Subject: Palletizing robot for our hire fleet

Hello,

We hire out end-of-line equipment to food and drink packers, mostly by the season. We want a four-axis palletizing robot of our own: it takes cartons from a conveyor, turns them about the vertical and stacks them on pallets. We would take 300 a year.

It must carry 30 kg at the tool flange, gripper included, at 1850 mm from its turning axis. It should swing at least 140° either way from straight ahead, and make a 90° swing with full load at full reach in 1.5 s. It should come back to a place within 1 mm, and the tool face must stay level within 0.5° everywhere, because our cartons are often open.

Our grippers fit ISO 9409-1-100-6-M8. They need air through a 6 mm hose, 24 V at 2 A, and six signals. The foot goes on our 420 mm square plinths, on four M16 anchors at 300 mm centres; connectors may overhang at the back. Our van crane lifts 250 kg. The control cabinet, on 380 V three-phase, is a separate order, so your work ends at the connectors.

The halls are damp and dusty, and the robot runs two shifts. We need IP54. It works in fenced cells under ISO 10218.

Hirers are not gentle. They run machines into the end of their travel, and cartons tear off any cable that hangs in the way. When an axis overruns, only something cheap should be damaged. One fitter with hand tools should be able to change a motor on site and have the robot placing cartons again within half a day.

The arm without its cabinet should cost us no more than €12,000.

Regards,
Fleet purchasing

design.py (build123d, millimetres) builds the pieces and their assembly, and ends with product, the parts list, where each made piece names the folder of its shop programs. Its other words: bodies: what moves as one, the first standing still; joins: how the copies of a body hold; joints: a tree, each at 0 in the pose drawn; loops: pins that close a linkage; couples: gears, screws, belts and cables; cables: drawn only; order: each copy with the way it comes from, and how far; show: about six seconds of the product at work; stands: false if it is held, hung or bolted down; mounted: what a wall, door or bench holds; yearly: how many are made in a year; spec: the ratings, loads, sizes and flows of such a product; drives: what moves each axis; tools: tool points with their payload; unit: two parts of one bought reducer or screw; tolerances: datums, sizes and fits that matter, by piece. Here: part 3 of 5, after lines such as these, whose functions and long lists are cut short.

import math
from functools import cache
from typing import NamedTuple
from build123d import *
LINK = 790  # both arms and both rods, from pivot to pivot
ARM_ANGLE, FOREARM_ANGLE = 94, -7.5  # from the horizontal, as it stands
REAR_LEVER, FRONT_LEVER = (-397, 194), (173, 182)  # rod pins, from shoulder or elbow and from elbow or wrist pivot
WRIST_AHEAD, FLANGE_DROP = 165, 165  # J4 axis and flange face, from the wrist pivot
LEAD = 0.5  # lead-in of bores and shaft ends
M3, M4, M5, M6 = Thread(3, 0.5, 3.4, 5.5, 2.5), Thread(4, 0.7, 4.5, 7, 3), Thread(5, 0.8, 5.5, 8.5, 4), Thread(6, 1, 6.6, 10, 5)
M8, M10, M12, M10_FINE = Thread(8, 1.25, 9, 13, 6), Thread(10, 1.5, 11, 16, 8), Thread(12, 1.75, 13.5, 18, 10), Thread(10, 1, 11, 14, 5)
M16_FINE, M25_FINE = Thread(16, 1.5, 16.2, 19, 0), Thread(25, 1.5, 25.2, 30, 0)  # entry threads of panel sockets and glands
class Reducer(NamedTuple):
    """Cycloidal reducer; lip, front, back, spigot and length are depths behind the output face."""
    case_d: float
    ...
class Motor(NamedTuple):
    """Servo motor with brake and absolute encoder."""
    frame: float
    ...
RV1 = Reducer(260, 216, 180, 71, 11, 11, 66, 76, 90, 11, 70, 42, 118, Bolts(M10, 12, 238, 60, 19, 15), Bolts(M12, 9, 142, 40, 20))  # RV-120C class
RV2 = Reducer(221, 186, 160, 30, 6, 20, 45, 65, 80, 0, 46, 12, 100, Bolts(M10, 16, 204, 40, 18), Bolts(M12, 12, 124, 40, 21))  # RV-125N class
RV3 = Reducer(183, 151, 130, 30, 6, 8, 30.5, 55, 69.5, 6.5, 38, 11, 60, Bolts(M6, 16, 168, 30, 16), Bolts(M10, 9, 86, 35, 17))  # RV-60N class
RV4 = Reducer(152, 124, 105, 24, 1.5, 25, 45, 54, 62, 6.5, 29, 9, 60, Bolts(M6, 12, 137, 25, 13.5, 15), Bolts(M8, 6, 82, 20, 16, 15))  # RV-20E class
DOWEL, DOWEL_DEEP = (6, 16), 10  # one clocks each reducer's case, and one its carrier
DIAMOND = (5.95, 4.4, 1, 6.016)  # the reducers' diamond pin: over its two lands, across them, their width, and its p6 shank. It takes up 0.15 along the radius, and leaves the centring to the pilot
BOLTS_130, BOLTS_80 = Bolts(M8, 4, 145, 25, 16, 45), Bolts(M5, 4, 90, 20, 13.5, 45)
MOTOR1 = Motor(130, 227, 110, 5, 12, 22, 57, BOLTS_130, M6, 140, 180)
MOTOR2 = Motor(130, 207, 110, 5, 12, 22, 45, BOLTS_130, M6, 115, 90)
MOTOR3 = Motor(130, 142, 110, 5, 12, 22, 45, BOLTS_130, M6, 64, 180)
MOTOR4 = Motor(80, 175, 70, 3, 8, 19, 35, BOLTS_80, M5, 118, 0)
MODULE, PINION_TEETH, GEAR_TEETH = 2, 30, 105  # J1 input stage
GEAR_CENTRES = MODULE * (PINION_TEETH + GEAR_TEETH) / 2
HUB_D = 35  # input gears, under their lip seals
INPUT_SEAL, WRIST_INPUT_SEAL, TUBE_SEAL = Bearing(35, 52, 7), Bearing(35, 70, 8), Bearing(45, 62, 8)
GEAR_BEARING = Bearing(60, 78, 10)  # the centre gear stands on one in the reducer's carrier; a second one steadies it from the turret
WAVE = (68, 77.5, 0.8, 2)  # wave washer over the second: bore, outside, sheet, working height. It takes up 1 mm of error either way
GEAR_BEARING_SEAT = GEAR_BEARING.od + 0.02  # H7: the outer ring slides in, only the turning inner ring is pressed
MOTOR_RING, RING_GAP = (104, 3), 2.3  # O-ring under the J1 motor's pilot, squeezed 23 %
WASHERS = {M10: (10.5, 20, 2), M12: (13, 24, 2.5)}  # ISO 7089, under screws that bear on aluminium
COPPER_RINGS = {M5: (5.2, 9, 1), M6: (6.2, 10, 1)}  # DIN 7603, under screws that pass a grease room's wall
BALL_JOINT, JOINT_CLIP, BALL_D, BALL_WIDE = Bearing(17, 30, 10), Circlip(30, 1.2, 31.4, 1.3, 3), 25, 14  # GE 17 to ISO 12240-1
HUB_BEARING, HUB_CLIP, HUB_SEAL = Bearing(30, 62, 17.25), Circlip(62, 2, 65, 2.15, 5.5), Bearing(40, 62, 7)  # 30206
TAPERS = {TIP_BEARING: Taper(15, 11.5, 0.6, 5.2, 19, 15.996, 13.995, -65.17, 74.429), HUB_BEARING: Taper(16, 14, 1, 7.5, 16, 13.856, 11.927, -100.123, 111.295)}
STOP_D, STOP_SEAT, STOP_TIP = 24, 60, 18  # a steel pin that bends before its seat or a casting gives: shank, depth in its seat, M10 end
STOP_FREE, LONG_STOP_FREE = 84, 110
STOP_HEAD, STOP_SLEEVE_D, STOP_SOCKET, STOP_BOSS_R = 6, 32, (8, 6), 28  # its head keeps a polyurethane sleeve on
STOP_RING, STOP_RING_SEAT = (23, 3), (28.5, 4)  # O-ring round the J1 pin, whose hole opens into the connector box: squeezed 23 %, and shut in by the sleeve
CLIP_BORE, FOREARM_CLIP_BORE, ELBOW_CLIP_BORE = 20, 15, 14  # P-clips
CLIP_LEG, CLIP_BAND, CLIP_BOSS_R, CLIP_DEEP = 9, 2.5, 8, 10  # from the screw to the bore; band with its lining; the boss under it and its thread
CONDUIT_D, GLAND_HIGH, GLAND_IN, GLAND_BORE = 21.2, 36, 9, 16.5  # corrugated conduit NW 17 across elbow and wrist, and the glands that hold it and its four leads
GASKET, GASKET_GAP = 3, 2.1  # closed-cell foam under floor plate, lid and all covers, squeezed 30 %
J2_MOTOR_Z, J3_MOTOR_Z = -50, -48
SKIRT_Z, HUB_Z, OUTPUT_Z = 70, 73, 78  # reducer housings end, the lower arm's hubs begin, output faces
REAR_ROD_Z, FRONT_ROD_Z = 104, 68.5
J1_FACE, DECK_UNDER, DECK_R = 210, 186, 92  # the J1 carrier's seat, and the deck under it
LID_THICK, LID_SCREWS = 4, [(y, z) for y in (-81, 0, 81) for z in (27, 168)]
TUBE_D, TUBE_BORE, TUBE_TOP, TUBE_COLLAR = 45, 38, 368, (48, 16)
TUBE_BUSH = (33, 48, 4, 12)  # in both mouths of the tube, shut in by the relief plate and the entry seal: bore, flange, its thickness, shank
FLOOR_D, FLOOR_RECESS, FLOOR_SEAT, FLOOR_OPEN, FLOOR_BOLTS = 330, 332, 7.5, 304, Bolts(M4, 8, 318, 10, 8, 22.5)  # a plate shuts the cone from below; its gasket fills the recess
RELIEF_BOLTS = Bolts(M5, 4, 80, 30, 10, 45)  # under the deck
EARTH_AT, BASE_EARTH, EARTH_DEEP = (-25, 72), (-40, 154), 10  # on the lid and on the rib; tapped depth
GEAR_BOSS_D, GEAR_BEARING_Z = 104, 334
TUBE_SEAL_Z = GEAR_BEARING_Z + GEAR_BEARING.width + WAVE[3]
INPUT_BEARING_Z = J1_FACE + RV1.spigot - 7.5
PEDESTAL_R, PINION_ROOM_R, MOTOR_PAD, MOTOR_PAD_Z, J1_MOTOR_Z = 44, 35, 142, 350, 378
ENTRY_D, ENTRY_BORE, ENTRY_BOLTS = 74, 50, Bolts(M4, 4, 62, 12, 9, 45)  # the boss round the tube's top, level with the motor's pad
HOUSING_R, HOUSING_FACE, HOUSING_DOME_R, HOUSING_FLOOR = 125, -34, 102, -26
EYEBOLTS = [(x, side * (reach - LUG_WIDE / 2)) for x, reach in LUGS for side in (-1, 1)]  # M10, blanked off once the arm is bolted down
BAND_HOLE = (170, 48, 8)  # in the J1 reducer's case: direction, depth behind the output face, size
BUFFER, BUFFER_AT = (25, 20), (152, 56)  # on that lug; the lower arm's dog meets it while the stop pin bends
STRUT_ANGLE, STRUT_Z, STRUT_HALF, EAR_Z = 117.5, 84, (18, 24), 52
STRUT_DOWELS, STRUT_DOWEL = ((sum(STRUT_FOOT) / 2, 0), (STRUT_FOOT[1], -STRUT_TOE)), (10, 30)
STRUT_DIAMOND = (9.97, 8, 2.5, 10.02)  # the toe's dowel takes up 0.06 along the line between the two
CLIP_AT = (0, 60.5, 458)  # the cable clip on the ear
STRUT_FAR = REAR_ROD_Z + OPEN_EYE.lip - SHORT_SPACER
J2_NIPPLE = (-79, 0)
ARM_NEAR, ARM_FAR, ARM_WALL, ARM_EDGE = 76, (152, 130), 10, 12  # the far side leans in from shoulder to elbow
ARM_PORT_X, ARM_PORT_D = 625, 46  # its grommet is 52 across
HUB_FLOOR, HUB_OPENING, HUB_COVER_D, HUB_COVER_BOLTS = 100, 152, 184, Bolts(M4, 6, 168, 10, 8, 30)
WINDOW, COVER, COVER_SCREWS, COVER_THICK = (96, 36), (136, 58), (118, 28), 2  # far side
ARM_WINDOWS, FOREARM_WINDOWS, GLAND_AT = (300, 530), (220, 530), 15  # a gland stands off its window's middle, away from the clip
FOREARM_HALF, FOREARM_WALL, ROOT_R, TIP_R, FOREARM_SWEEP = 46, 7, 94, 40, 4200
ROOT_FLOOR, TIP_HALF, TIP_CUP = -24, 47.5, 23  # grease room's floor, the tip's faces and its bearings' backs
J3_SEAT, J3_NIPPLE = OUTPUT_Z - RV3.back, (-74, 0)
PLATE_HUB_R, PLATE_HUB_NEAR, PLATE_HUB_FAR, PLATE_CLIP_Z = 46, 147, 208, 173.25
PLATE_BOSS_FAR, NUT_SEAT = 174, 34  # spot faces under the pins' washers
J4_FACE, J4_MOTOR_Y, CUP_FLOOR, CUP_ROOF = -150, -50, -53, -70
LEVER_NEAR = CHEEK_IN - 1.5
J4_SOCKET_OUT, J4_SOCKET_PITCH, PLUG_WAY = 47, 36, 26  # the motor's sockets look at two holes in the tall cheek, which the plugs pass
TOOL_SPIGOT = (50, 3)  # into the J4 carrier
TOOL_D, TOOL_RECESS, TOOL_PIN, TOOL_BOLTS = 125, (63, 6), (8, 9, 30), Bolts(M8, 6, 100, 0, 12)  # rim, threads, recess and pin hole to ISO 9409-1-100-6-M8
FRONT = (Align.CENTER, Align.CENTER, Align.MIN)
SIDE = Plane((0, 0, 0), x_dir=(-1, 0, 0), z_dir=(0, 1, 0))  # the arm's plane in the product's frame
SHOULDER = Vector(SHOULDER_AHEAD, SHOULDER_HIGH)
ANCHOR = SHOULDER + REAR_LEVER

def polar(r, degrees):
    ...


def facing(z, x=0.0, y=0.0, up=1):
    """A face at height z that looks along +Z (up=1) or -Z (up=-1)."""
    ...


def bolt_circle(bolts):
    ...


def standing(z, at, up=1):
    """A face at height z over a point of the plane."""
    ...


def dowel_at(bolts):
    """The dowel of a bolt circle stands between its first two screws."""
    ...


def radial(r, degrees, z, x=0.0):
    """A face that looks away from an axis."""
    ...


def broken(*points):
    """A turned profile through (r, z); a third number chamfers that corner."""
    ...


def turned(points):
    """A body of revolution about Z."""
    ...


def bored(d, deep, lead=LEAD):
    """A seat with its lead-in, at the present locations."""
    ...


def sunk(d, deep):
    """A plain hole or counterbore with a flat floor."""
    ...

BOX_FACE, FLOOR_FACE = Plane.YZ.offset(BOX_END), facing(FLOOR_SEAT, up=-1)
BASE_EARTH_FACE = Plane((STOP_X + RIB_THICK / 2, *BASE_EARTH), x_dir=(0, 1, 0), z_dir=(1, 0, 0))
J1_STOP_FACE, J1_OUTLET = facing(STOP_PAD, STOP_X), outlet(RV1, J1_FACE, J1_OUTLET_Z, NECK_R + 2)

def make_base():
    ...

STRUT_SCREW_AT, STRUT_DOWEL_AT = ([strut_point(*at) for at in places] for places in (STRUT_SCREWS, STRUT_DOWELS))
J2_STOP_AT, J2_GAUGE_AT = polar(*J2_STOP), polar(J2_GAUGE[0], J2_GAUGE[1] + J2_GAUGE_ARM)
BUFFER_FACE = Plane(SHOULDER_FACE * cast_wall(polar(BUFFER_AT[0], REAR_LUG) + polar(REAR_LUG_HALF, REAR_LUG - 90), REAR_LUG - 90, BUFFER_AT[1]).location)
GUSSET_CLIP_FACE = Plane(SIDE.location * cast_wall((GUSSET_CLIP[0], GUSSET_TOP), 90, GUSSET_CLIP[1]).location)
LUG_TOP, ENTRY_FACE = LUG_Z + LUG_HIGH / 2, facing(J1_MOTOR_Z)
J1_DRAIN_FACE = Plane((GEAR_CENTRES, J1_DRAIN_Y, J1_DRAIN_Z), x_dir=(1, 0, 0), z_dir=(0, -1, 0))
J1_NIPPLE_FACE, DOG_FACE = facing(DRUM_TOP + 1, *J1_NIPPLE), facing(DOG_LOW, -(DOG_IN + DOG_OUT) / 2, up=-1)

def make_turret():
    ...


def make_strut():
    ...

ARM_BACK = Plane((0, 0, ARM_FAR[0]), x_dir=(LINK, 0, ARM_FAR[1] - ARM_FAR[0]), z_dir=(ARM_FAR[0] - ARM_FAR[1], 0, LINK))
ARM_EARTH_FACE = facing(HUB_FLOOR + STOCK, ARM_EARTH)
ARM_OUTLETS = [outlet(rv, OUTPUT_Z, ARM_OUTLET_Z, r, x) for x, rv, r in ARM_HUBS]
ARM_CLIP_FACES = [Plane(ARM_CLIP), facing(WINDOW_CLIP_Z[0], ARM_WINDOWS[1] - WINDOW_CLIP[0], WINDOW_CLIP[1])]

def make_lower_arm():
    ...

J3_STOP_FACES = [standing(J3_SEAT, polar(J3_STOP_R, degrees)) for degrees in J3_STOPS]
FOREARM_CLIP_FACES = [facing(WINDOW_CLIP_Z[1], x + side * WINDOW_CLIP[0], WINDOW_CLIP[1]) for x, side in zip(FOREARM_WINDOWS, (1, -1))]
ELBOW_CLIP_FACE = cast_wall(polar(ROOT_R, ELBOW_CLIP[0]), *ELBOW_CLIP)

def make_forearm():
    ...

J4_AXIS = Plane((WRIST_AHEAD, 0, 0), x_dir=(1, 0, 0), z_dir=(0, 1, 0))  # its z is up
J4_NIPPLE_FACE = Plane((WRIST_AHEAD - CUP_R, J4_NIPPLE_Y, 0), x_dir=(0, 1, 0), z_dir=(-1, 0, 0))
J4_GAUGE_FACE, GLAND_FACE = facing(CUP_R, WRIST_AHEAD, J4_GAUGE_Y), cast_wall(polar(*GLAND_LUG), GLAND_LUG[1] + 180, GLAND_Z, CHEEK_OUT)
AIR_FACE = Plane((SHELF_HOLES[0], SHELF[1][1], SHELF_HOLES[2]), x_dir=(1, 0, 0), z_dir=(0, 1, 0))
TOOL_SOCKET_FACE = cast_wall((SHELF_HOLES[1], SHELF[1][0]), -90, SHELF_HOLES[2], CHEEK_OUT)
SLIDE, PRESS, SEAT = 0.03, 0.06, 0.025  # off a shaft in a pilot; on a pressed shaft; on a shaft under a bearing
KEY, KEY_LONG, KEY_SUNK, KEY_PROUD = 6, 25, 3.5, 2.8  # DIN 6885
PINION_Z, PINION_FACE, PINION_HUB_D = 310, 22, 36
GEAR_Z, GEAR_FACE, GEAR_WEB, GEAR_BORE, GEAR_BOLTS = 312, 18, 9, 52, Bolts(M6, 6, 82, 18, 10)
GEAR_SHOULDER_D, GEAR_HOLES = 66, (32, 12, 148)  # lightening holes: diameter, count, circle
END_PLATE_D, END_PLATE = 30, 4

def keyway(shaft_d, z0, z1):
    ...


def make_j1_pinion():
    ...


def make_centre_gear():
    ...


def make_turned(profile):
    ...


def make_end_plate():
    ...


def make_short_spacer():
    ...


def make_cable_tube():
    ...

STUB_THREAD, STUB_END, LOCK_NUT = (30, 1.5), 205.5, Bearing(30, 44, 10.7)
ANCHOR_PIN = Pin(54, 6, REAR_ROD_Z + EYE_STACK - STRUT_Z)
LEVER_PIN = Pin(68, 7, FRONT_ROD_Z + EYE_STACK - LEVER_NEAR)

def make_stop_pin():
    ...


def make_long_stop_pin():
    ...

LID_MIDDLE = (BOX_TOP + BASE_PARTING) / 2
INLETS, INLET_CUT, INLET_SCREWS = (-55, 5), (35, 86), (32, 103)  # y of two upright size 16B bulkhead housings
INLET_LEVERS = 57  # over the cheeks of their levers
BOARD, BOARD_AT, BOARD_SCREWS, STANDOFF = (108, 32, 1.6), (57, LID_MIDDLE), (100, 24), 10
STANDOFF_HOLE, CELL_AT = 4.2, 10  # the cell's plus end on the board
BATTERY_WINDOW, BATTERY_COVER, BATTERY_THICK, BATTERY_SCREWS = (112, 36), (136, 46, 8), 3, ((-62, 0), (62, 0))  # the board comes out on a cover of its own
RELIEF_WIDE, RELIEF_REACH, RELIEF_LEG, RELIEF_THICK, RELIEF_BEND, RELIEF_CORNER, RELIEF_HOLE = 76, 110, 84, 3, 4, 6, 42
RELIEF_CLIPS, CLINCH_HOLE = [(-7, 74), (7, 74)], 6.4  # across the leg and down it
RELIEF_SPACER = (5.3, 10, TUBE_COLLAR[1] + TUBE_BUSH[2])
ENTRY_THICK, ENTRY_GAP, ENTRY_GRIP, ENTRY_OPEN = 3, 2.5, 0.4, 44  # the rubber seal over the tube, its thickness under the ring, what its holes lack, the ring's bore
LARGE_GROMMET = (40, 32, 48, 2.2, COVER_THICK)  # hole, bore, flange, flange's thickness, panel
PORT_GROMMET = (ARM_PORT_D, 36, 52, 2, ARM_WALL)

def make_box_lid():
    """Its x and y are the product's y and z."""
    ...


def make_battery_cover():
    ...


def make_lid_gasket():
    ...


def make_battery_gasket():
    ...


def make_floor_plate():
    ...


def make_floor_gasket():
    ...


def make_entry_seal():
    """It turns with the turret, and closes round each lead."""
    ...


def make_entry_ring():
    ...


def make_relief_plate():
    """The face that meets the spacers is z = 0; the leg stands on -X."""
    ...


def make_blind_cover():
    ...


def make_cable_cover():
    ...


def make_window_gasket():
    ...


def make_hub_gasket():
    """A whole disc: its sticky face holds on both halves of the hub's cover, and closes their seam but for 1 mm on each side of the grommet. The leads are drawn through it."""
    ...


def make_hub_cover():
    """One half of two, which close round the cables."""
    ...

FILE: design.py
def make_battery_board():
    with BuildPart() as board:
        with BuildSketch():
            Rectangle(*BOARD[:2])
            with GridLocations(*BOARD_SCREWS, 2, 2):
                Circle(1.6, mode=Mode.SUBTRACT)
            with Locations((CELL_AT - 2.75, -6), (CELL_AT - 49.25, 6)):
                Circle(1.3, mode=Mode.SUBTRACT)  # screws of the cell's holder
        extrude(amount=BOARD[2])
    return board.part


# ---------------------------------------------------------------- cycloidal reducers (bought); the output face is z = 0
RING_PINS, SPUR_FACE, MAIN_BEARING, CORD = 40, 9, (8, 10), 3


def race_r(rv):
    return rv.pilot_d / 2 - 7

def journal_r(rv):
    return min(race_r(rv) - MAIN_BEARING[0], rv.out_d / 2)


def disc_span(rv):
    """Depths between the two main bearings."""
    return rv.lip + 7 + MAIN_BEARING[1], rv.spigot - 1 - MAIN_BEARING[1]


def make_reducer_case(rv):
    first, last = disc_span(rv)
    pilot, groove, land = (rv.pilot_d - SLIDE) / 2, rv.pilot_d / 2 - 2.3, race_r(rv) - 2
    front = ((rv.pilot_d / 2, -rv.lip, 1), (rv.pilot_d / 2, -rv.front)) if rv.front > rv.lip else ()
    with BuildPart() as case:
        add(turned(broken((rv.out_d / 2 + 0.1, -rv.lip), *front, (rv.case_d / 2, -rv.front, 2), (rv.case_d / 2, -rv.back, LEAD), (pilot, -rv.back), (pilot, -rv.back - 2), (groove, -rv.back - 2),
                          (groove, -rv.back - 6), (pilot, -rv.back - 6), (pilot, -rv.spigot, 1), (race_r(rv), -rv.spigot), (race_r(rv), -last), (land, -last), (land, -first),
                          (race_r(rv), -first), (race_r(rv), -rv.lip - 6), (rv.out_d / 2 + 0.1, -rv.lip - 6))))
        with Locations((0, 0, -last + 1)), PolarLocations(land, RING_PINS):
            Cylinder(2, last - first - 2, align=FRONT)
        with Locations(facing(-rv.front)), bolt_circle(rv.case_bolts):
            sunk(rv.case_bolts.thread.clear, rv.back - rv.front)
            if rv.sunk:
                sunk(rv.case_bolts.thread.head + 1, rv.sunk)
        with Locations(standing(-rv.back, dowel_at(rv.case_bolts), -1)):
            sunk(DOWEL[0], DOWEL_DEEP)
        if rv is RV1:
            with Locations(radial(rv.case_d / 2, BAND_HOLE[0], -BAND_HOLE[1])):
                sunk(BAND_HOLE[2], 4)
    return case.part


def make_main_bearing(rv):
    inner, outer, wide = journal_r(rv) + 0.03, race_r(rv), MAIN_BEARING[1]
    return make_turned(((inner, 0), (inner + 2.5, 0), (inner + 2.5, 2), (outer - 2.5, 1), (outer - 2.5, 0), (outer, 0), (outer, wide), (outer - 2.5, wide), (outer - 2.5, wide - 2),
                        (inner + 2.5, wide - 1), (inner + 2.5, wide), (inner, wide)))


def make_reducer_carrier(rv):
    first, last = disc_span(rv)
    face, journal, hold = (rv.out_d - SLIDE) / 2, journal_r(rv), rv.spigot + 1.5
    shoulder = ((face, -rv.lip - 6.95), (journal, -rv.lip - 6.95)) if journal < face else ((journal, -5),)
    with BuildPart() as carrier:
        add(turned(broken((0, 0), (face, 0, LEAD), *shoulder, (journal, -first), (0, -first))))
        add(turned(((0, -last), (journal, -last), (journal, 0.95 - rv.spigot), (journal + 2, 0.95 - rv.spigot), (journal + 2, -hold), (0, -hold))))
        with Locations((0, 0, -last)), PolarLocations(rv.crank_r + 3, 3, 60):
            Cylinder(rv.pilot_d / 14, last - first, align=FRONT)
        with Locations(facing(-hold, up=-1)):
            sunk(rv.bore, hold)
            if rv is RV1:
                bored(GEAR_BEARING_SEAT, J1_FACE + hold - INPUT_BEARING_Z)
        with Locations(facing(-hold, up=-1)), PolarLocations(rv.crank_r, 3):
            sunk(rv.pilot_d / 10, hold - first)
        with bolt_circle(rv.out_bolts):
            sunk(rv.out_bolts.thread.d, min(rv.out_bolts.deep, first - 1))
        with Locations(dowel_at(rv.out_bolts)):
            sunk(DOWEL[0], DOWEL_DEEP)
        groove = rv.face_ring / 2
        add(turned(((groove, 0), (groove, -RING_GAP), (groove + 4, -RING_GAP), (groove + 4, 0))), mode=Mode.SUBTRACT)
        if rv is RV4:
            bored(TOOL_SPIGOT[0], TOOL_SPIGOT[1] + 1)
        else:
            sunk(rv.face_ring - 4, 2)  # leads the grease from the bore to the outlet
    return carrier.part


def make_reducer_gears(rv):
    first, last = disc_span(rv)
    thick, r, lobes = (last - first - 3) / 2, race_r(rv) - 5.3, RING_PINS - 1
    with BuildPart() as gears:
        for k in (0, 1):
            with BuildSketch(Plane.XY.offset(1 - last + k * (thick + 1))):
                Polygon(*[polar(r + (1 if (i + 2 * k) % 4 < 2 else -1), 90 * i / lobes) for i in range(4 * lobes)], align=None)
                Circle(rv.bore / 2, mode=Mode.SUBTRACT)
                with PolarLocations(rv.crank_r + 3, 3, 60):
                    Circle(rv.pilot_d / 14 + 2, mode=Mode.SUBTRACT)
            extrude(amount=thick)
        with Locations((0, 0, -rv.length)), PolarLocations(rv.crank_r, 3):
            Cylinder(rv.pilot_d / 20, rv.length - first, align=FRONT)
            Cylinder(rv.crank_r - rv.input_r - 0.5, min(SPUR_FACE, rv.length - rv.spigot - 2), align=FRONT)
    return gears.part


def make_input_gear(rv, motor, reach):
    """Keyed to the motor's shaft, whose flange is z = 0; reach is how far the reducer's output face lies from it."""
    hub_end, tip = motor.shaft + 2, input_tip(rv, reach)
    start = motor.pilot + 2
    with BuildPart() as gear:
        add(turned(broken((motor.shaft_d / 2, start, LEAD), (HUB_D / 2, start, 1), (HUB_D / 2, hub_end, LEAD), (rv.input_r, hub_end), (rv.input_r, tip, LEAD),
                          (motor.end_screw.clear / 2, tip), (motor.end_screw.clear / 2, motor.shaft), (motor.shaft_d / 2, motor.shaft))))
        keyway(motor.shaft_d, start, motor.shaft)
    return gear.part


def input_tip(rv, reach):
    return reach - rv.spigot - 2


SLEEVE_FLANGE = (96, 10)


def make_input_sleeve():
    """The hollow sun gear of the J1 reducer; z = 0 is where the centre gear sits on it."""
    bore, end, teeth = TUBE_D / 2 + 1.5, INPUT_BEARING_Z - GEAR_Z, J1_FACE + RV1.length - SPUR_FACE - GEAR_Z
    journal, shoulder = GEAR_BEARING.bore / 2, end + GEAR_BEARING.width
    with BuildPart() as sun:
        add(turned(broken((bore, 4), ((GEAR_BORE - SLIDE) / 2, 4, LEAD), ((GEAR_BORE - SLIDE) / 2, 0), (SLEEVE_FLANGE[0] / 2, 0), (SLEEVE_FLANGE[0] / 2, -SLEEVE_FLANGE[1]),
                          (RV1.input_r, -SLEEVE_FLANGE[1]), (RV1.input_r, teeth), (GEAR_SHOULDER_D / 2, teeth), (GEAR_SHOULDER_D / 2, shoulder), (journal, shoulder), (journal, end, LEAD), (bore, end))))
        with bolt_circle(GEAR_BOLTS):
            sunk(M6.d, GEAR_BOLTS.deep)
    return sun.part


# ---------------------------------------------------------------- servo motors (bought); the flange's face is z = 0, the shaft points to +z
POWER_PLUG, WRIST_PLUG, SIGNAL_PLUG = (28, 26, 22), (19, 50, 16), (15, 45, 12)  # diameter, length, coupling thread; no power plug fits an encoder
PLUG_IN, BRAKE_LONG, ENCODER_LONG, END_SCREW_DEEP = 7, 20, 20, 18


def motor_sockets(motor):
    """The mouths of the power socket and of the encoder socket."""
    half = motor.frame / 2
    if motor is MOTOR4:
        return [Plane((0, J4_SOCKET_OUT, -motor.socket - k * J4_SOCKET_PITCH), x_dir=(1, 0, 0), z_dir=(0, 1, 0)) for k in (0, 1)]
    way = polar(1, 90 + motor.encoder_side)
    return [Plane((0, half + 26, -motor.socket), x_dir=(1, 0, 0), z_dir=(0, 1, 0)), Plane(way * (half + 8) + (0, 0, 72 - motor.length), x_dir=(0, 0, 1), z_dir=way)]


def motor_plugs(motor):
    return WRIST_PLUG if motor is MOTOR4 else POWER_PLUG, SIGNAL_PLUG


def motor_levels(motor):
    """Depths behind the flange: the winding's two ends, and the rear bearing shield."""
    shield = motor.length - ENCODER_LONG - 16
    return motor.flange + 8, shield - BRAKE_LONG - 4, shield


def make_motor_housing(motor):
    side, large = motor.frame, motor is not MOTOR4
    body_end, notch = (motor.length - 57, 24) if large else (motor.length - 62, 15)
    shield = motor_levels(motor)[2]
    with BuildPart() as housing:
        with BuildSketch():
            RectangleRounded(side, side, side / 14)
        extrude(amount=-motor.flange)
        Cylinder((motor.pilot_d - SLIDE) / 2, motor.pilot, align=FRONT)
        with BuildSketch(Plane.XY.offset(-motor.flange)):
            Rectangle(side - 1, side - 1)
            with GridLocations(side, side, 2, 2):
                RectangleRounded(2 * notch, 2 * notch, notch / 3, mode=Mode.SUBTRACT)
            if large:
                with Locations(*[(x * side / 2, y * at) for x in (-1, 1) for y in (-1, 1) for at in (19, 26, 33)]):
                    Rectangle(7, 3, mode=Mode.SUBTRACT)  # cooling grooves
        extrude(amount=motor.flange - body_end)
        with BuildSketch(Plane.XY.offset(-body_end)) as rear:
            Rectangle(*[side - (12 if large else 5)] * 2)
            if large:
                chamfer(rear.vertices(), 26)
            else:
                with GridLocations(side, side, 2, 2):
                    RectangleRounded(2 * notch, 2 * notch, notch / 3, mode=Mode.SUBTRACT)
        extrude(amount=-22 if large else body_end - motor.length)
        if large:
            add(turned(((0, -body_end), (53, -body_end), (53, -motor.length, 2), (0, -motor.length))))  # encoder cap
            with Locations((0, 0, -body_end - 22)), Locations(*[(x * a, y * b) for x in (-1, 1) for y in (-1, 1) for a, b in ((54, 27), (27, 54))]):
                Cylinder(4, 8)  # tie screws
        blocks = ((42, 42, 28), (22, 22, 10)) if large else ((24, 24, 11), (20, 20, 11))
        for mouth, plug, (long, wide, deep) in zip(motor_sockets(motor), motor_plugs(motor), blocks):
            with BuildSketch(mouth):
                RectangleRounded(long, wide, wide / 8)
            extrude(amount=-deep)
            with Locations(mouth):
                sunk(plug[2], PLUG_IN)
        with bolt_circle(motor.bolts):
            sunk(motor.bolts.thread.clear, motor.flange)
        for z0, z1 in ((motor.flange + 4, shield), (shield + 8, motor.length - 3)):
            with Locations((0, 0, -z0)):
                sunk(0.74 * side, z1 - z0)
        with Locations((0, 0, motor.pilot)):
            sunk(motor.shaft_d + 6.06, motor.pilot + shield + 8)
    return housing.part


def make_motor_stator(motor):
    start, end, _ = motor_levels(motor)
    outer, inner = 0.37 * motor.frame, 0.24 * motor.frame
    return make_turned(((inner + 2, -start), (outer - 3, -start), (outer - 3, -start - 8), (outer, -start - 8), (outer, 8 - end), (outer - 3, 8 - end), (outer - 3, -end), (inner + 2, -end),
                        (inner + 2, 8 - end), (inner, 8 - end), (inner, -start - 8), (inner + 2, -start - 8)))


def key_middle(motor):
    return motor.shaft - KEY_LONG / 2 - 1.5


def make_motor_rotor(motor):
    start, end, shield = motor_levels(motor)
    r, journal, drum = motor.shaft_d / 2, motor.shaft_d / 2 + 3, 0.24 * motor.frame - 0.6
    collar = motor.flange + 4.1
    with BuildPart() as rotor:
        add(turned(broken((0, motor.shaft), (r - 0.005, motor.shaft, LEAD), (r - 0.005, motor.pilot + 2), (journal, motor.pilot + 2), (journal, -collar), (journal + 3, -collar), (journal + 3, -start - 8),
                          (drum, -start - 8), (drum, 8 - end), (journal + 3, 8 - end), (journal + 3, 0.1 - shield), (journal, 0.1 - shield), (journal, -shield - 8), (4, -shield - 8),
                          (4, -shield - 8 - ENCODER_LONG), (0, -shield - 8 - ENCODER_LONG))))
        with BuildSketch(Plane((r - KEY_SUNK, 0, key_middle(motor)), x_dir=(0, 0, 1), z_dir=(1, 0, 0))):
            SlotOverall(KEY_LONG, KEY)
        extrude(amount=KEY, mode=Mode.SUBTRACT)
        with Locations((0, 0, motor.shaft)):
            sunk(motor.end_screw.d, END_SCREW_DEEP)
    return rotor.part


def make_motor_brake(motor):
    """Magnet, armature and friction disc."""
    inner, outer = motor.shaft_d / 2 + 6.3, 0.34 * motor.frame
    return make_turned(((inner, 0), (outer, 0), (outer, 12), (outer - 3, 12), (outer - 3, 13), (outer, 13), (outer, 16), (outer - 5, 16), (outer - 5, BRAKE_LONG), (inner, BRAKE_LONG)))


def make_encoder():
    """Its body, and its board on the back."""
    return make_turned(((4.1, 0), (22, 0), (22, 5 - ENCODER_LONG), (9, 5 - ENCODER_LONG), (9, 1.6 - ENCODER_LONG), (21, 1.6 - ENCODER_LONG), (21, -ENCODER_LONG), (4.1, -ENCODER_LONG)))


def make_plug(plug):
    d, long, thread = plug
    return make_turned(broken((0, 1 - PLUG_IN), (thread / 2, 1 - PLUG_IN, LEAD), (thread / 2, 0), (d / 2, 0), (d / 2, long * 0.7, LEAD), (d / 2 - 2.5, long * 0.7), (d / 2 - 2.5, long, 1), (0, long)))


# ---------------------------------------------------------------- standard parts
AIR_FITTING_HIGH, TOOL_SOCKET_IN, TOOL_SOCKET_BACK = 20, 9, 22


@cache
def make_screw(thread, length):
    """ISO 4762."""
    with BuildPart() as screw:
        add(turned(broken((0, -length), (thread.d / 2, -length, 0.4 * thread.pitch), (thread.d / 2, 0), (thread.head / 2, 0), (thread.head / 2, thread.d, 0.09 * thread.d), (0, thread.d))))
        with BuildSketch(facing(thread.d)):
            RegularPolygon(thread.key / 2, 6, major_radius=False)
        extrude(amount=-0.55 * thread.d, mode=Mode.SUBTRACT)
    return screw.part


@cache
def make_button_screw(thread, length):
    """ISO 7380."""
    d = thread.d
    with BuildPart() as screw:
        add(turned(broken((0, -length), (d / 2, -length, 0.4), (d / 2, 0), (0.95 * d, 0), (0.95 * d, 0.08 * d), (0.86 * d, 0.22 * d), (0.62 * d, 0.44 * d), (0.39 * d, 0.55 * d), (0, 0.55 * d))))
        with BuildSketch(facing(0.55 * d)):
            RegularPolygon((d + 1) / 4, 6, major_radius=False)
        extrude(amount=-0.33 * d, mode=Mode.SUBTRACT)
    return screw.part


def make_nut(d, flats, high, collar=0.0):
    with BuildPart() as nut:
        with BuildSketch():
            RegularPolygon(flats / 2, 6, major_radius=False)
        extrude(amount=high)
        if collar:
            add(turned(((0, high), (0.47 * flats, high), (0.47 * flats, high + collar, 1.2), (0, high + collar))))
        Hole(d / 2)
    return nut.part


def make_lock_nut():
    """Slotted shaft nut with a nylon ring, type GUK."""
    with BuildPart() as nut:
        add(turned(((LOCK_NUT.bore / 2, 0), (19, 0), (LOCK_NUT.od / 2, 2), (LOCK_NUT.od / 2, LOCK_NUT.width), (LOCK_NUT.bore / 2, LOCK_NUT.width))))
        with PolarLocations(LOCK_NUT.od / 2, 4):
            Box(4, 5, LOCK_NUT.width, align=FRONT, mode=Mode.SUBTRACT)
    return nut.part


def make_washer(bore, od, thick):
    return make_turned(((bore / 2, 0), (od / 2, 0), (od / 2, thick), (bore / 2, thick)))


def make_dowel(d, long):
    return make_turned(broken((0, 0), (d / 2, 0, 0.8), (d / 2, long, 0.8), (0, long)))


def make_diamond_pin(dowel, diamond):
    """The lower half is round, and is pressed in; the upper one bears on two lands, toward +Y and -Y."""
    (d, long), (over, across, land, shank) = dowel, diamond
    with BuildPart() as pin:
        add(turned(broken((0, 0), (shank / 2, 0, 0.8), (shank / 2, long / 2), (over / 2, long / 2), (over / 2, long, LEAD), (0, long))))
        with BuildSketch(facing(long / 2)):
            Circle(d)
            tip = math.sqrt(over ** 2 - land ** 2) / 2 * across / (across - land)
            Polygon((across / 2, 0), (0, tip), (-across / 2, 0), (0, -tip), align=None, mode=Mode.SUBTRACT)
        extrude(amount=long / 2, mode=Mode.SUBTRACT)
    return pin.part


def make_key():
    with BuildPart() as key:
        with BuildSketch():
            SlotOverall(KEY_LONG, KEY)
        extrude(amount=KEY)
    return key.part


def make_ball_ring(bearing, split_d, outer):
    """One ring of a ball bearing; the outer one carries the balls and seals."""
    if not outer:
        return make_washer(bearing.bore, split_d, bearing.width)
    r, wide = split_d / 2 + 0.05, bearing.width
    lip = (r + bearing.od / 2) / 2 + 1
    return make_turned(broken((r, 0.5), (lip, 0.5), (lip, 0), (bearing.od / 2, 0, 0.3), (bearing.od / 2, wide, 0.3), (lip, wide), (lip, wide - 0.5), (r, wide - 0.5)))


def make_joint_ring(outer):
    """One ring of a spherical plain bearing; z = 0 is its middle."""
    with BuildPart() as ring:
        if outer:
            add(turned(broken((0, -BALL_JOINT.width / 2), (BALL_JOINT.od / 2, -BALL_JOINT.width / 2, 0.3), (BALL_JOINT.od / 2, BALL_JOINT.width / 2, 0.3), (0, BALL_JOINT.width / 2))))
            Sphere(BALL_D / 2 + 0.03, mode=Mode.SUBTRACT)
        else:
            Cylinder(BALL_D, BALL_WIDE)
            Sphere(BALL_D / 2, mode=Mode.INTERSECT)
            Hole(BALL_JOINT.bore / 2)
    return ring.part


def make_gear_bearing_ring(outer):
    with BuildPart() as ring:
        add(make_ball_ring(GEAR_BEARING, 66.3, outer))
        with Locations((0, 0, GEAR_BEARING.width / 2)):
            Torus((GEAR_BEARING.bore + GEAR_BEARING.od) / 4, 2.35 if outer else 2.38, mode=Mode.ADD if outer else Mode.SUBTRACT)
    return ring.part


def make_wave_washer():
    """Three waves, at its working height."""
    bore, od, thick, high = WAVE
    swing = (high - thick) / 2
    rims = [Edge.make_spline([polar(d / 2, a) + (0, 0, swing + swing * math.cos(math.radians(3 * a))) for a in range(0, 360, 10)], periodic=True) for d in (bore, od)]
    with BuildPart() as washer:
        extrude(Face.make_surface_from_curves(*rims), amount=thick, dir=(0, 0, 1))
    return washer.part


def make_taper_cup(bearing):
    """Outer ring; its back is z = 0."""
    size = TAPERS[bearing]
    slope = math.tan(math.radians(size.angle))
    with BuildPart() as ring:
        Cylinder(bearing.od / 2, size.cup, align=FRONT)
        fillet(ring.edges().filter_by(GeomType.CIRCLE).sort_by(Axis.Z)[0], size.corner)
        Cone(0.04 - size.apex * slope, 0.04 + (size.cup - size.apex) * slope, size.cup, align=FRONT, mode=Mode.SUBTRACT)
    return ring.part


@cache
def make_taper_cone(bearing):
    """Inner ring with its rollers and cage; its back is z = width."""
    size, wide, bore = TAPERS[bearing], bearing.width, bearing.bore / 2
    half = math.radians(size.angle - size.lean)
    slope, long = math.tan(math.radians(size.lean) - half), 0.68 * size.cone
    low, high = wide - 0.87 * size.cone, wide - 0.19 * size.cone
    r_low, r_high = (low - size.apex) * slope + 0.05, (high - size.apex) * slope + 0.05
    cage, flare = (bearing.bore + bearing.od) / 4 + 0.2 * size.roller, 0.41 * size.cone * math.tan(math.radians(size.lean))
    with BuildPart() as ring:
        with Locations((0, 0, (low + high) / 2)):
            Cone(cage - flare, cage + flare, 0.82 * size.cone)
            Cone(cage - flare - 0.12 * size.roller, cage + flare - 0.12 * size.roller, 0.82 * size.cone, mode=Mode.SUBTRACT)
        with Locations(*[Rot(Z=360 * k / size.count) * Pos(0, 0, size.apex) * Rot(Y=size.lean) * Pos(0, 0, size.along) for k in range(size.count)]):
            Cone((size.along - long / 2) * math.tan(half), (size.along + long / 2) * math.tan(half), long)
        add(turned(((bore, wide - size.cone), (r_low + 0.12 * size.roller, wide - size.cone), (r_low + 0.12 * size.roller, low), (r_low, low), (r_high, high),
                    (r_high + 0.35 * size.roller, high), (r_high + 0.35 * size.roller, wide), (bore, wide, size.corner))))
    return ring.part


def make_circlip(clip):
    with BuildPart() as ring:
        with BuildSketch():
            Circle(clip.groove / 2)
            with Locations((0, -0.2 * clip.band)):
                Circle(clip.groove / 2 - 0.8 * clip.band, mode=Mode.SUBTRACT)
            Rectangle(7, clip.groove, align=(Align.CENTER, Align.MAX), mode=Mode.SUBTRACT)
        extrude(amount=clip.thick)
    return ring.part


def make_seal(seal):
    """Rotary shaft seal, type A; its air side is z = 0."""
    r, room, wide = seal.bore / 2, (seal.od - seal.bore) / 2, seal.width
    case = [(r + a * room, b * wide) for a, b in ((0.93, 0), (1, 0.1), (1, 0.9), (0.93, 1), (0.76, 1), (0.72, 0.28))]
    lip = [(r + a * wide, b * wide) for a, b in ((0.3, 0.28), (0.38, 0.66), (0.3, 0.95), (0.23, 0.95), (0, 0.72), (0.205, 0.28), (0.22, 0))]
    return make_turned((*case, *lip))


def make_o_ring(bore, cord):
    with BuildPart() as ring:
        Torus((bore + cord) / 2, cord / 2)
    return ring.part


def make_grommet(grommet):
    hole, bore, flange, thick, panel = grommet
    return make_turned(broken((bore / 2, thick, LEAD), (flange / 2, thick, 1), (flange / 2, 0), (hole / 2, 0), (hole / 2, -panel), (flange / 2, -panel),
                              (flange / 2, -panel - thick, 1), (bore / 2, -panel - thick, LEAD)))


def make_grease_nipple():
    """DIN 71412 A."""
    with BuildPart() as nipple:
        add(turned(((1, -5.5), (5, -5.5), (5, 0), (4, 0), (4, 3), (2.4, 5), (2.4, 6.5), (3.25, 8), (2.2, 10.5), (1, 10.5))))
        with BuildSketch():
            RegularPolygon(5.5, 6, major_radius=False)
            Circle(1, mode=Mode.SUBTRACT)
        extrude(amount=3)
    return nipple.part


def make_drain_plug():
    """DIN 906: it seals in its taper thread, and sits flush."""
    with BuildPart() as plug:
        add(turned(broken((0, -8), (5, -8, LEAD), (5, 0, LEAD), (0, 0))))
        with BuildSketch():
            RegularPolygon(2.5, 6, major_radius=False)
        extrude(amount=-4, mode=Mode.SUBTRACT)
    return plug.part


def make_gland():
    """M25, for corrugated conduit."""
    with BuildPart() as gland:
        add(turned(broken((GLAND_BORE / 2, -GLAND_IN, 1.5), (M25_FINE.d / 2, -GLAND_IN, 0.7), (M25_FINE.d / 2, 0), (14, 0), (14, 16), (15.5, 16, 1), (15.5, GLAND_HIGH, 1.5),
                          (CONDUIT_D / 2 + 0.2, GLAND_HIGH, 1), (CONDUIT_D / 2 + 0.2, GLAND_HIGH - 16), (GLAND_BORE / 2, GLAND_HIGH - 16))))
        with BuildSketch():
            RegularPolygon(M25_FINE.head / 2, 6, major_radius=False)
            Circle(GLAND_BORE / 2, mode=Mode.SUBTRACT)
        extrude(amount=8)
    return gland.part


def make_air_fitting():
    """Push-in, for 6 mm tube; it seals in its taper thread, and its hexagon stays clear of the face."""
    with BuildPart() as fitting:
        add(turned(broken((2.25, -6), (M10_FINE.d / 2, -6, LEAD), (M10_FINE.d / 2, 1), (5.9, 1), (5.9, 17, LEAD), (4, 17), (4, 18.5), (5.5, 18.5), (5.5, AIR_FITTING_HIGH),
                          (3, AIR_FITTING_HIGH), (3, 3), (2.25, 3))))
        with BuildSketch(facing(1)):
            RegularPolygon(6.5, 6, major_radius=False)
            Circle(3, mode=Mode.SUBTRACT)
        extrude(amount=5)
    return fitting.part


def make_tool_socket():
    """M12 socket to IEC 61076-2-101, screwed in from the front; its lead leaves behind."""
    with BuildPart() as socket:
        add(turned(broken((0, -TOOL_SOCKET_BACK), (6, -TOOL_SOCKET_BACK, 1), (6, -TOOL_SOCKET_IN), (M16_FINE.d / 2, -TOOL_SOCKET_IN, 0.7), (M16_FINE.d / 2, 0),
                          (7.5, 0), (7.5, 14, LEAD), (6, 14), (6, 5), (4, 5), (4, 13), (0, 13))))
        with BuildSketch():
            RegularPolygon(9, 6, major_radius=False)
        extrude(amount=4)
    return socket.part


def make_tube_bush():
    """Its flange lies on z = 0."""
    bore, flange, thick, shank = TUBE_BUSH
    return make_turned(((bore / 2, -shank, 0.8), ((TUBE_BORE + 0.04) / 2, -shank, 0.8), ((TUBE_BORE + 0.04) / 2, 0), (flange / 2, 0), (flange / 2, thick, 1), (bore / 2, thick, 4)))


def make_blanking_screw():
    with BuildPart() as screw:
        add(turned(broken((0, -10), (M10.d / 2, -10, 1), (M10.d / 2, 0, LEAD), (0, 0))))
        with BuildSketch():
            RegularPolygon(2.5, 6, major_radius=False)
        extrude(amount=-4, mode=Mode.SUBTRACT)
    return screw.part


def make_buffer():
    return make_turned(((0, -7), (M6.d / 2, -7), (M6.d / 2, 0), (BUFFER[0] / 2, 0), (BUFFER[0] / 2, BUFFER[1], 3), (0, BUFFER[1])))


def make_inlet():
    """Size 16B bulkhead housing with its insert and two locking levers."""
    with BuildPart() as inlet:
        with BuildSketch():
            RectangleRounded(43, INLET_SCREWS[1] + 10, 4)
            with GridLocations(*INLET_SCREWS, 2, 2):
                Circle(M4.clear / 2, mode=Mode.SUBTRACT)
        extrude(amount=4)
        with BuildSketch():
            RectangleRounded(41, 93, 5)
        extrude(amount=29)
        with BuildSketch(facing(29)):
            RectangleRounded(35, 85, 3)
        extrude(amount=-8, mode=Mode.SUBTRACT)
        with Locations(facing(21)), GridLocations(7, 8, 4, 8):
            sunk(3, 8)
        with BuildSketch():
            RectangleRounded(INLET_CUT[0] - 2, INLET_CUT[1] - 4, 2)
        extrude(amount=-16)
        with Locations((0, 0, 20)):
            with GridLocations(0, 98, 1, 2):
                Box(20, 6, 10)
            with GridLocations(INLET_LEVERS - 8.5, 66, 2, 2):
                Box(8.5, 24, 12)
    return inlet.part


def clip_middle(bore):
    """Where the cables lie in a clip."""
    return Vector(-bore / 2 - CLIP_LEG, 0, bore / 2 + CLIP_BAND)


@cache
def make_cable_clip(bore):
    """DIN 3016; its screw stands on the origin, the cables run along Y."""
    middle = clip_middle(bore)
    with BuildPart() as clip:
        with BuildSketch():
            SlotCenterPoint((middle.X / 2, 0), (0, 0), 12)
            Circle(2.65, mode=Mode.SUBTRACT)
        extrude(amount=1.6)
        with Locations(Plane(middle, z_dir=(0, 1, 0))):
            Cylinder(bore / 2 + CLIP_BAND, 12)
            Cylinder(bore / 2, 12, mode=Mode.SUBTRACT)
    return clip.part


def make_standoff():
    """Self-clinching; z = 0 is the sheet's far face."""
    return make_washer(M3.d, STANDOFF_HOLE, STANDOFF)


def make_clinch_nut():
    """Its body stands on the sheet, z = 0."""
    return make_turned(((M5.d / 2, -0.9), (CLINCH_HOLE / 2, -0.9), (CLINCH_HOLE / 2, 0), (4.35, 0), (4.35, 2), (M5.d / 2, 2)))


def make_earth_stud():
    return make_turned(((0, 0), (M5.d / 2, 0), (M5.d / 2, 15), (0, 15)))


def make_ring_terminal():
    with BuildPart() as terminal:
        Cylinder(5, 1, align=FRONT)
        Box(4, 9, 1, align=(Align.CENTER, Align.MAX, Align.MIN))
        with Locations((0, -13, 2.5)):
            Cylinder(2.5, 10, rotation=(90, 0, 0))
        Hole(2.65)
    return terminal.part


# ---------------------------------------------------------------- where the links stand
ELBOW = SHOULDER + polar(LINK, ARM_ANGLE)
WRIST = ELBOW + polar(LINK, FOREARM_ANGLE)
AT_SHOULDER, AT_ELBOW, AT_WRIST, AT_ANCHOR = (SIDE.location * Pos(p) for p in (SHOULDER, ELBOW, WRIST, ANCHOR))
AT_REAR_PIN, AT_FRONT_PIN, AT_LEVER = AT_ELBOW * Pos(*REAR_LEVER), AT_ELBOW * Pos(*FRONT_LEVER), AT_WRIST * Pos(*FRONT_LEVER)
ARM, FOREARM, STRUT = AT_SHOULDER * Rot(Z=ARM_ANGLE), AT_ELBOW * Rot(Z=FOREARM_ANGLE), AT_ANCHOR * Rot(Z=STRUT_ANGLE)
HEAD, TIP, J4 = ARM * Pos(LINK, 0), FOREARM * Pos(LINK, 0), AT_WRIST * J4_AXIS.location
EYES = ((AT_ANCHOR, REAR_ROD_Z), (AT_REAR_PIN, REAR_ROD_Z), (AT_FRONT_PIN, FRONT_ROD_Z), (AT_LEVER, FRONT_ROD_Z))
LID_AT = BOX_FACE.offset(GASKET_GAP).location


def on(z, x=0.0, y=0.0, up=1):
    return facing(z, x, y, up).location


def round_about(bolts):
    return [Pos(polar(bolts.pcd / 2, bolts.start + 360 * k / bolts.count)) for k in range(bolts.count)]


def corners(size):
    return [Pos(x * size[0] / 2, y * size[1] / 2) for x in (-1, 1) for y in (-1, 1)]


def screws(place, bolts, make=make_screw):
    return [place * at * make(bolts.thread, bolts.length) for at in round_about(bolts)]


class Drive(NamedTuple):
    """One axis: where its reducer's case and carrier and its motor stand."""
    rv: Reducer
    motor: Motor
    case: Location
    carrier: Location
    flange: Location
    reach: float  # from the motor's flange to the output face


D1 = Drive(RV1, MOTOR1, on(J1_FACE, up=-1), on(J1_FACE, up=-1), on(J1_MOTOR_Z, GEAR_CENTRES, up=-1), J1_MOTOR_Z - J1_FACE)
D2 = Drive(RV2, MOTOR2, AT_SHOULDER * on(OUTPUT_Z), ARM * on(OUTPUT_Z), AT_SHOULDER * on(J2_MOTOR_Z), OUTPUT_Z - J2_MOTOR_Z)
D3 = Drive(RV3, MOTOR3, FOREARM * on(OUTPUT_Z), HEAD * on(OUTPUT_Z), FOREARM * on(J3_MOTOR_Z) * Rot(Z=-90), OUTPUT_Z - J3_MOTOR_Z)
D4 = Drive(RV4, MOTOR4, J4 * on(J4_FACE, up=-1), J4 * on(J4_FACE, up=-1), J4 * on(J4_MOTOR_Y, up=-1), J4_MOTOR_Y - J4_FACE)
DRIVES = (D1, D2, D3, D4)
PINION_TURN = Rot(Z=180 / PINION_TEETH)  # a gap of the pinion faces a tooth of the centre gear
J1_ROTOR = D1.flange * PINION_TURN
END_SCREWS = (30, 30, 35, 20)  # lengths, J1 to J4
SOCKETS = [[d.flange * mouth.location for mouth in motor_sockets(d.motor)] for d in DRIVES]
NIPPLES = [J1_NIPPLE_FACE.location, AT_SHOULDER * on(J2_MOTOR_Z, *J2_NIPPLE, -1), FOREARM * on(J3_MOTOR_Z, *J3_NIPPLE, -1), AT_WRIST * J4_NIPPLE_FACE.location]
DRAINS = [J1_OUTLET.plug.location * on(-1.5), *[ARM * way_out.plug.location * on(-1.5) for way_out in ARM_OUTLETS], J4 * on(TOOL_RECESS[1] - FLANGE_DROP, up=-1),
          J1_DRAIN_FACE.location]  # the four outlets, and the sump under the J1 pinion
STOPS = [J1_STOP_FACE.location, AT_SHOULDER * standing(SKIRT_Z, J2_STOP_AT).location, *[FOREARM * face.location for face in J3_STOP_FACES]]
HUB_BACK, HALVES = ARM * ARM_BACK.location, (Rot(Z=0), Rot(Z=180))
HUB_COVER_PLACE = HUB_BACK * on(GASKET_GAP)
WINDOWS = [HUB_COVER_PLACE * Pos(x, 0) for x in ARM_WINDOWS] + [FOREARM * on(FOREARM_HALF + GASKET_GAP, x) * half for x, half in zip(FOREARM_WINDOWS, HALVES[::-1])]
GLANDS = [*[window * on(COVER_THICK, GLAND_AT) for window in WINDOWS[1:]], AT_WRIST * GLAND_FACE.location]
PIN_NUTS = [AT_ANCHOR * on(STRUT_Z + ANCHOR_PIN.grip), AT_REAR_PIN * on(PLATE_BOSS_FAR), AT_FRONT_PIN * on(PLATE_BOSS_FAR), AT_LEVER * on(LEVER_NEAR + LEVER_PIN.grip)]
BATTERY_PLACE = LID_AT * on(LID_THICK + GASKET_GAP, *BOARD_AT) * Rot(Z=90)
BOARD_PLACE = BATTERY_PLACE * on(BATTERY_THICK - STANDOFF, up=-1)
FLOOR_PLACE, RELIEF_PLACE = FLOOR_FACE.offset(GASKET_GAP).location, on(DECK_UNDER - RELIEF_SPACER[2], up=-1)
RELIEF_FACES = [RELIEF_PLACE * Plane.YZ.offset(-RELIEF_REACH).location * Pos(*at) * half for at, half in zip(RELIEF_CLIPS, HALVES)]
TOOTHED = (5.3, 10, 0.6)  # DIN 6798, bites into bare metal under each earth terminal
EARTHS = [face * on(TOOTHED[2]) * Rot(Z=turn) for face, turn in ((LID_AT * on(0, *EARTH_AT, -1), 0), (BASE_EARTH_FACE.location, -90), (ARM * ARM_EARTH_FACE.location, 180))]

CLIPS = [Pos(CLIP_AT), ARM * ARM_CLIP_FACES[0].location * Rot(Z=-90), GUSSET_CLIP_FACE.location, ARM * ARM_CLIP_FACES[1].location * Rot(Z=90),
         *[FOREARM * face.location * Rot(Z=90) for face in FOREARM_CLIP_FACES], FOREARM * ELBOW_CLIP_FACE.location, *RELIEF_FACES]
CLIP_BORES = (*[CLIP_BORE] * 4, *[FOREARM_CLIP_BORE] * 2, ELBOW_CLIP_BORE, *[CLIP_BORE] * 2)
AIR_PORT, TOOL_SOCKET = AT_WRIST * AIR_FACE.location, AT_WRIST * TOOL_SOCKET_FACE.location


def main_bearings(d):
    first, last = disc_span(d.rv)
    bearing = make_main_bearing(d.rv)
    return [d.case * on(z) * bearing for z in (-first, -last - MAIN_BEARING[1])]


def washers(place, bolts, size):
    washer = make_washer(*size)
    return [place * at * washer for at in round_about(bolts)]


def end_face(d):
    """Where the end screw's copper ring lies on the input gear."""
    return d.flange * on(input_tip(d.rv, d.reach))


def key_place(d):
    return (J1_ROTOR if d is D1 else d.flange) * Plane((d.motor.shaft_d / 2 - KEY_SUNK, 0, key_middle(d.motor)), x_dir=(0, 0, 1), z_dir=(1, 0, 0)).location


def spigot_ring(rv):
    return rv.pilot_d - 5, CORD


def face_ring(d):
    return d.carrier * on(-RING_GAP / 2) * make_o_ring(d.rv.face_ring, CORD)


def dowel_place(place, bolts, z=0.0, up=1):
    """The diamond points into the reducer, with its lands on the bolt circle."""
    at = dowel_at(bolts)
    return place * Plane(at + (0, 0, z - up * DOWEL[1] / 2), x_dir=at, z_dir=(0, 0, up)).location


if __name__ == "__main__":
    key, encoder, brake, input_seal = make_key(), make_encoder(), make_motor_brake(MOTOR1), make_seal(INPUT_SEAL)
    open_eyes, blind_eyes = ([at * on(z) for at, z in eyes] for eyes in (EYES[::3], EYES[1:3]))
    tip_bearings = [TIP * on(side * TIP_CUP, up=side) for side in (-1, 1)]
    hub_bearings = [AT_ELBOW * on(PLATE_CLIP_Z, up=-1), AT_ELBOW * on(PLATE_CLIP_Z + HUB_CLIP.slot)]
    short_spacer, dowel = make_short_spacer(), make_diamond_pin(DOWEL, DIAMOND)
    heel, toe = (SIDE.location * Plane((at.X, at.Y, STRUT_Z - STRUT_DOWEL[1] / 2), x_dir=STRUT_DOWEL_AT[1] - STRUT_DOWEL_AT[0], z_dir=(0, 0, 1)).location for at in STRUT_DOWEL_AT)
    stop_pin, stop_sleeve, clips = make_stop_pin(), make_washer(STOP_D, STOP_SLEEVE_D, STOP_FREE), [at * make_cable_clip(bore) for at, bore in zip(CLIPS, CLIP_BORES)]
    power_plug, signal_plug, nipple, drain = make_plug(POWER_PLUG), make_plug(SIGNAL_PLUG), make_grease_nipple(), make_drain_plug()
    cable_cover, hub_cover, inlet, gland = make_cable_cover(), make_hub_cover(), make_inlet(), make_gland()
    assembly = Compound(children=[
        Location() * make_base(),  # Base-1
        on(DECK_UNDER) * make_cable_tube(),  # Cable tube-1
        *[at * make_tube_bush() for at in (on(DECK_UNDER - TUBE_COLLAR[1], up=-1), on(TUBE_TOP))],  # Tube bush
        *[at * stop_pin for at in STOPS[:3]],  # Stop pin
        *[at * stop_sleeve for at in STOPS[:3]],  # Stop sleeve
        STOPS[3] * make_long_stop_pin(),  # Long stop pin-1
        STOPS[3] * make_washer(STOP_D, STOP_SLEEVE_D, LONG_STOP_FREE),  # Long stop sleeve-1
        STOPS[0] * on(-STOP_RING_SEAT[1] / 2) * make_o_ring(*STOP_RING),  # Stop O ring-1
        *washers(RELIEF_PLACE * on(0, up=-1), RELIEF_BOLTS, RELIEF_SPACER),  # Relief spacer
        RELIEF_PLACE * make_relief_plate(),  # Relief plate-1
        *screws(RELIEF_PLACE * on(RELIEF_THICK), RELIEF_BOLTS),  # Relief screw
        *[at * on(-RELIEF_THICK, up=-1) * make_clinch_nut() for at in RELIEF_FACES],  # Clinch nut
        FLOOR_FACE.location * make_floor_gasket(),  # Floor gasket-1
        FLOOR_PLACE * make_floor_plate(),  # Floor plate-1
        *screws(FLOOR_PLACE * on(COVER_THICK), FLOOR_BOLTS, make_button_screw),  # Floor screw
        BOX_FACE.location * make_lid_gasket(),  # Lid gasket-1
        LID_AT * make_box_lid(),  # Box lid-1
        *[LID_AT * on(LID_THICK, *at) * make_button_screw(M5, 12) for at in LID_SCREWS],  # Lid screw
        LID_AT * on(LID_THICK, INLETS[0], LID_MIDDLE) * inlet,  # Power inlet-1
        LID_AT * on(LID_THICK, INLETS[1], LID_MIDDLE) * inlet,  # Signal inlet-1
        *[LID_AT * on(LID_THICK + 4, y, LID_MIDDLE) * at * make_screw(M4, 8) for y in INLETS for at in corners(INLET_SCREWS)],  # Inlet screw
        BATTERY_PLACE * on(-GASKET_GAP) * make_battery_gasket(),  # Battery gasket-1
        BATTERY_PLACE * make_battery_cover(),  # Battery cover-1
        *[BATTERY_PLACE * on(BATTERY_THICK, *at) * make_button_screw(M4, 10) for at in BATTERY_SCREWS],  # Battery screw
        *[BATTERY_PLACE * on(BATTERY_THICK, up=-1) * at * make_standoff() for at in corners(BOARD_SCREWS)],  # Standoff
        BOARD_PLACE * make_battery_board(),  # Battery board-1
        *[BOARD_PLACE * on(BOARD[2]) * at * make_button_screw(M3, 6) for at in corners(BOARD_SCREWS)],  # Board screw
        LID_AT * on(LID_THICK, *EARTH_AT, -1) * make_earth_stud(),  # Earth stud-1
        *[at * on(-TOOTHED[2]) * make_washer(*TOOTHED) for at in EARTHS],  # Earth washer
        *[at * make_ring_terminal() for at in EARTHS],  # Earth terminal
        EARTHS[0] * on(1) * make_nut(M5.d, 8, 4.7),  # Earth nut-1
        *[at * on(1) * make_screw(M5, 10) for at in EARTHS[1:]],  # Earth screw

        Location() * make_turret(),  # Turret-1
        BUFFER_FACE.location * make_buffer(),  # Stop buffer-1
        *[on(LUG_TOP - 2, *at) * make_blanking_screw() for at in EYEBOLTS],  # Blanking screw
        *[dowel_place(d.case, d.rv.case_bolts, -d.rv.back) * dowel for d in DRIVES],  # Case dowel
        *[dowel_place(d.carrier, d.rv.out_bolts, up=-1) * dowel for d in DRIVES],  # Output dowel
        D1.case * make_reducer_case(RV1),  # J1 reducer case-1
        *main_bearings(D1),  # J1 main bearing
        D1.carrier * make_reducer_carrier(RV1),  # J1 reducer carrier-1
        D1.carrier * make_reducer_gears(RV1),  # J1 reducer gears-1
        on(GEAR_Z) * make_input_sleeve(),  # J1 input gear-1
        on(INPUT_BEARING_Z) * make_gear_bearing_ring(False),  # J1 input bearing inner ring-1
        on(INPUT_BEARING_Z) * make_gear_bearing_ring(True),  # J1 input bearing outer ring-1
        D1.case * on(-RV1.back - 4) * make_o_ring(*spigot_ring(RV1)),  # J1 O ring-1
        face_ring(D1),  # J1 face ring-1
        *screws(D1.case * on(-RV1.front - RV1.sunk), RV1.case_bolts),  # J1 case screw
        *screws(on(DECK_UNDER, up=-1), RV1.out_bolts),  # J1 output screw
        on(GEAR_Z) * make_centre_gear(),  # Centre gear-1
        *screws(on(GEAR_Z + GEAR_WEB), GEAR_BOLTS),  # Gear screw
        on(GEAR_BEARING_Z) * make_gear_bearing_ring(False),  # Gear bearing inner ring-1
        on(GEAR_BEARING_Z) * make_gear_bearing_ring(True),  # Gear bearing outer ring-1
        on(GEAR_BEARING_Z + GEAR_BEARING.width) * make_wave_washer(),  # Wave washer-1
        on(TUBE_SEAL_Z + TUBE_SEAL.width, up=-1) * make_seal(TUBE_SEAL),  # Tube seal-1
        ENTRY_FACE.location * make_entry_seal(),  # Entry seal-1
        ENTRY_FACE.offset(ENTRY_GAP).location * make_entry_ring(),  # Entry ring-1
        *screws(ENTRY_FACE.offset(ENTRY_GAP + ENTRY_THICK).location, ENTRY_BOLTS),  # Entry screw
        D1.flange * on(MOTOR1.pilot + RING_GAP / 2) * make_o_ring(*MOTOR_RING),  # Motor O ring-1
        D1.flange * make_motor_housing(MOTOR1),  # J1 motor housing-1
        D1.flange * make_motor_stator(MOTOR1),  # J1 stator-1
        J1_ROTOR * make_motor_rotor(MOTOR1),  # J1 rotor-1
        D1.flange * on(-motor_levels(MOTOR1)[2]) * brake,  # J1 brake-1
        D1.flange * on(-motor_levels(MOTOR1)[2] - 8) * encoder,  # J1 encoder-1
        J1_ROTOR * on(J1_MOTOR_Z - PINION_Z, up=-1) * make_j1_pinion(),  # J1 pinion-1
        J1_ROTOR * on(J1_MOTOR_Z - PINION_Z) * make_end_plate(),  # End plate-1
        J1_ROTOR * on(J1_MOTOR_Z - PINION_Z + END_PLATE) * make_screw(M6, END_SCREWS[0]),  # J1 end screw-1
        *[key_place(d) * key for d in DRIVES],  # Key
        *[s for d in DRIVES[:3] for s in screws(d.flange * on(-d.motor.flange, up=-1), BOLTS_130)],  # Motor screw

        D2.case * make_reducer_case(RV2),  # J2 reducer case-1
        *main_bearings(D2),  # J2 main bearing
        D2.carrier * make_reducer_carrier(RV2),  # J2 reducer carrier-1
        D2.carrier * make_reducer_gears(RV2),  # J2 reducer gears-1
        D2.flange * make_input_gear(RV2, MOTOR2, D2.reach),  # J2 input gear-1
        *[end_face(d) * make_washer(*COPPER_RINGS[M6]) for d in (D2, D3)],  # Large copper ring
        end_face(D2) * on(COPPER_RINGS[M6][2]) * make_screw(M6, END_SCREWS[1]),  # J2 end screw-1
        D2.case * on(-RV2.back - 4) * make_o_ring(*spigot_ring(RV2)),  # J2 O ring-1
        face_ring(D2),  # J2 face ring-1
        *screws(D2.case * on(-RV2.front), RV2.case_bolts),  # J2 case screw
        *washers(ARM * on(HUB_FLOOR), RV2.out_bolts, WASHERS[M12]),  # J2 output washer
        *screws(ARM * on(HUB_FLOOR + WASHERS[M12][2]), RV2.out_bolts),  # J2 output screw
        AT_SHOULDER * on(HOUSING_FLOOR - INPUT_SEAL.width) * input_seal,  # Input seal-1
        D2.flange * make_motor_housing(MOTOR2),  # J2 motor housing-1
        D2.flange * make_motor_stator(MOTOR2),  # J2 stator-1
        D2.flange * make_motor_rotor(MOTOR2),  # J2 rotor-1
        D2.flange * on(-motor_levels(MOTOR2)[2]) * brake,  # J2 brake-1
        D2.flange * on(-motor_levels(MOTOR2)[2] - 8) * encoder,  # J2 encoder-1
        *(clips[:4] + clips[7:]),  # Cable clip
        *clips[4:6],  # Forearm clip
        clips[6],  # Elbow clip-1
        *[at * on(1.6) * make_screw(M5, 10) for at in CLIPS],  # Clip screw
        STRUT * make_strut(),  # Strut-1
        *[SIDE.location * on(STRUT_FAR, at.X, at.Y) * make_screw(M12, 35) for at in STRUT_SCREW_AT],  # Strut screw
        heel * make_dowel(*STRUT_DOWEL),  # Strut dowel-1
        toe * make_diamond_pin(STRUT_DOWEL, STRUT_DIAMOND),  # Toe dowel-1

        ARM * make_lower_arm(),  # Lower arm-1
        HUB_BACK * make_hub_gasket(),  # Hub gasket-1
        *[window * on(-GASKET_GAP) * make_window_gasket() for window in WINDOWS],  # Window gasket
        *[HUB_COVER_PLACE * half * hub_cover for half in HALVES],  # Hub cover
        HUB_COVER_PLACE * on(COVER_THICK) * make_grommet(LARGE_GROMMET),  # Hub grommet-1
        ARM * on(ARM_NEAR, ARM_PORT_X, up=-1) * make_grommet(PORT_GROMMET),  # Port grommet-1
        WINDOWS[0] * make_blind_cover(),  # Blind cover-1
        *[at * cable_cover for at in WINDOWS[1:]],  # Cable cover
        *[at * gland for at in GLANDS],  # Conduit gland
        *[at * on(-COVER_THICK, up=-1) * make_nut(M25_FINE.d, M25_FINE.head, 5) for at in GLANDS[:3]],  # Gland nut
        *screws(HUB_COVER_PLACE * on(COVER_THICK), HUB_COVER_BOLTS, make_button_screw),  # Cover screw
        *[window * on(COVER_THICK) * at * make_button_screw(M4, 10) for window in WINDOWS for at in corners(COVER_SCREWS)],  # Cover screw

        FOREARM * make_forearm(),  # Forearm-1
        D3.case * make_reducer_case(RV3),  # J3 reducer case-1
        *main_bearings(D3),  # J3 main bearing
        D3.carrier * make_reducer_carrier(RV3),  # J3 reducer carrier-1
        D3.carrier * make_reducer_gears(RV3),  # J3 reducer gears-1
        D3.flange * make_input_gear(RV3, MOTOR3, D3.reach),  # J3 input gear-1
        end_face(D3) * on(COPPER_RINGS[M6][2]) * make_screw(M6, END_SCREWS[2]),  # J3 end screw-1
        D3.case * on(-RV3.back - 4) * make_o_ring(*spigot_ring(RV3)),  # J3 O ring-1
        face_ring(D3),  # J3 face ring-1
        *screws(D3.case * on(-RV3.front - RV3.sunk), RV3.case_bolts),  # J3 case screw
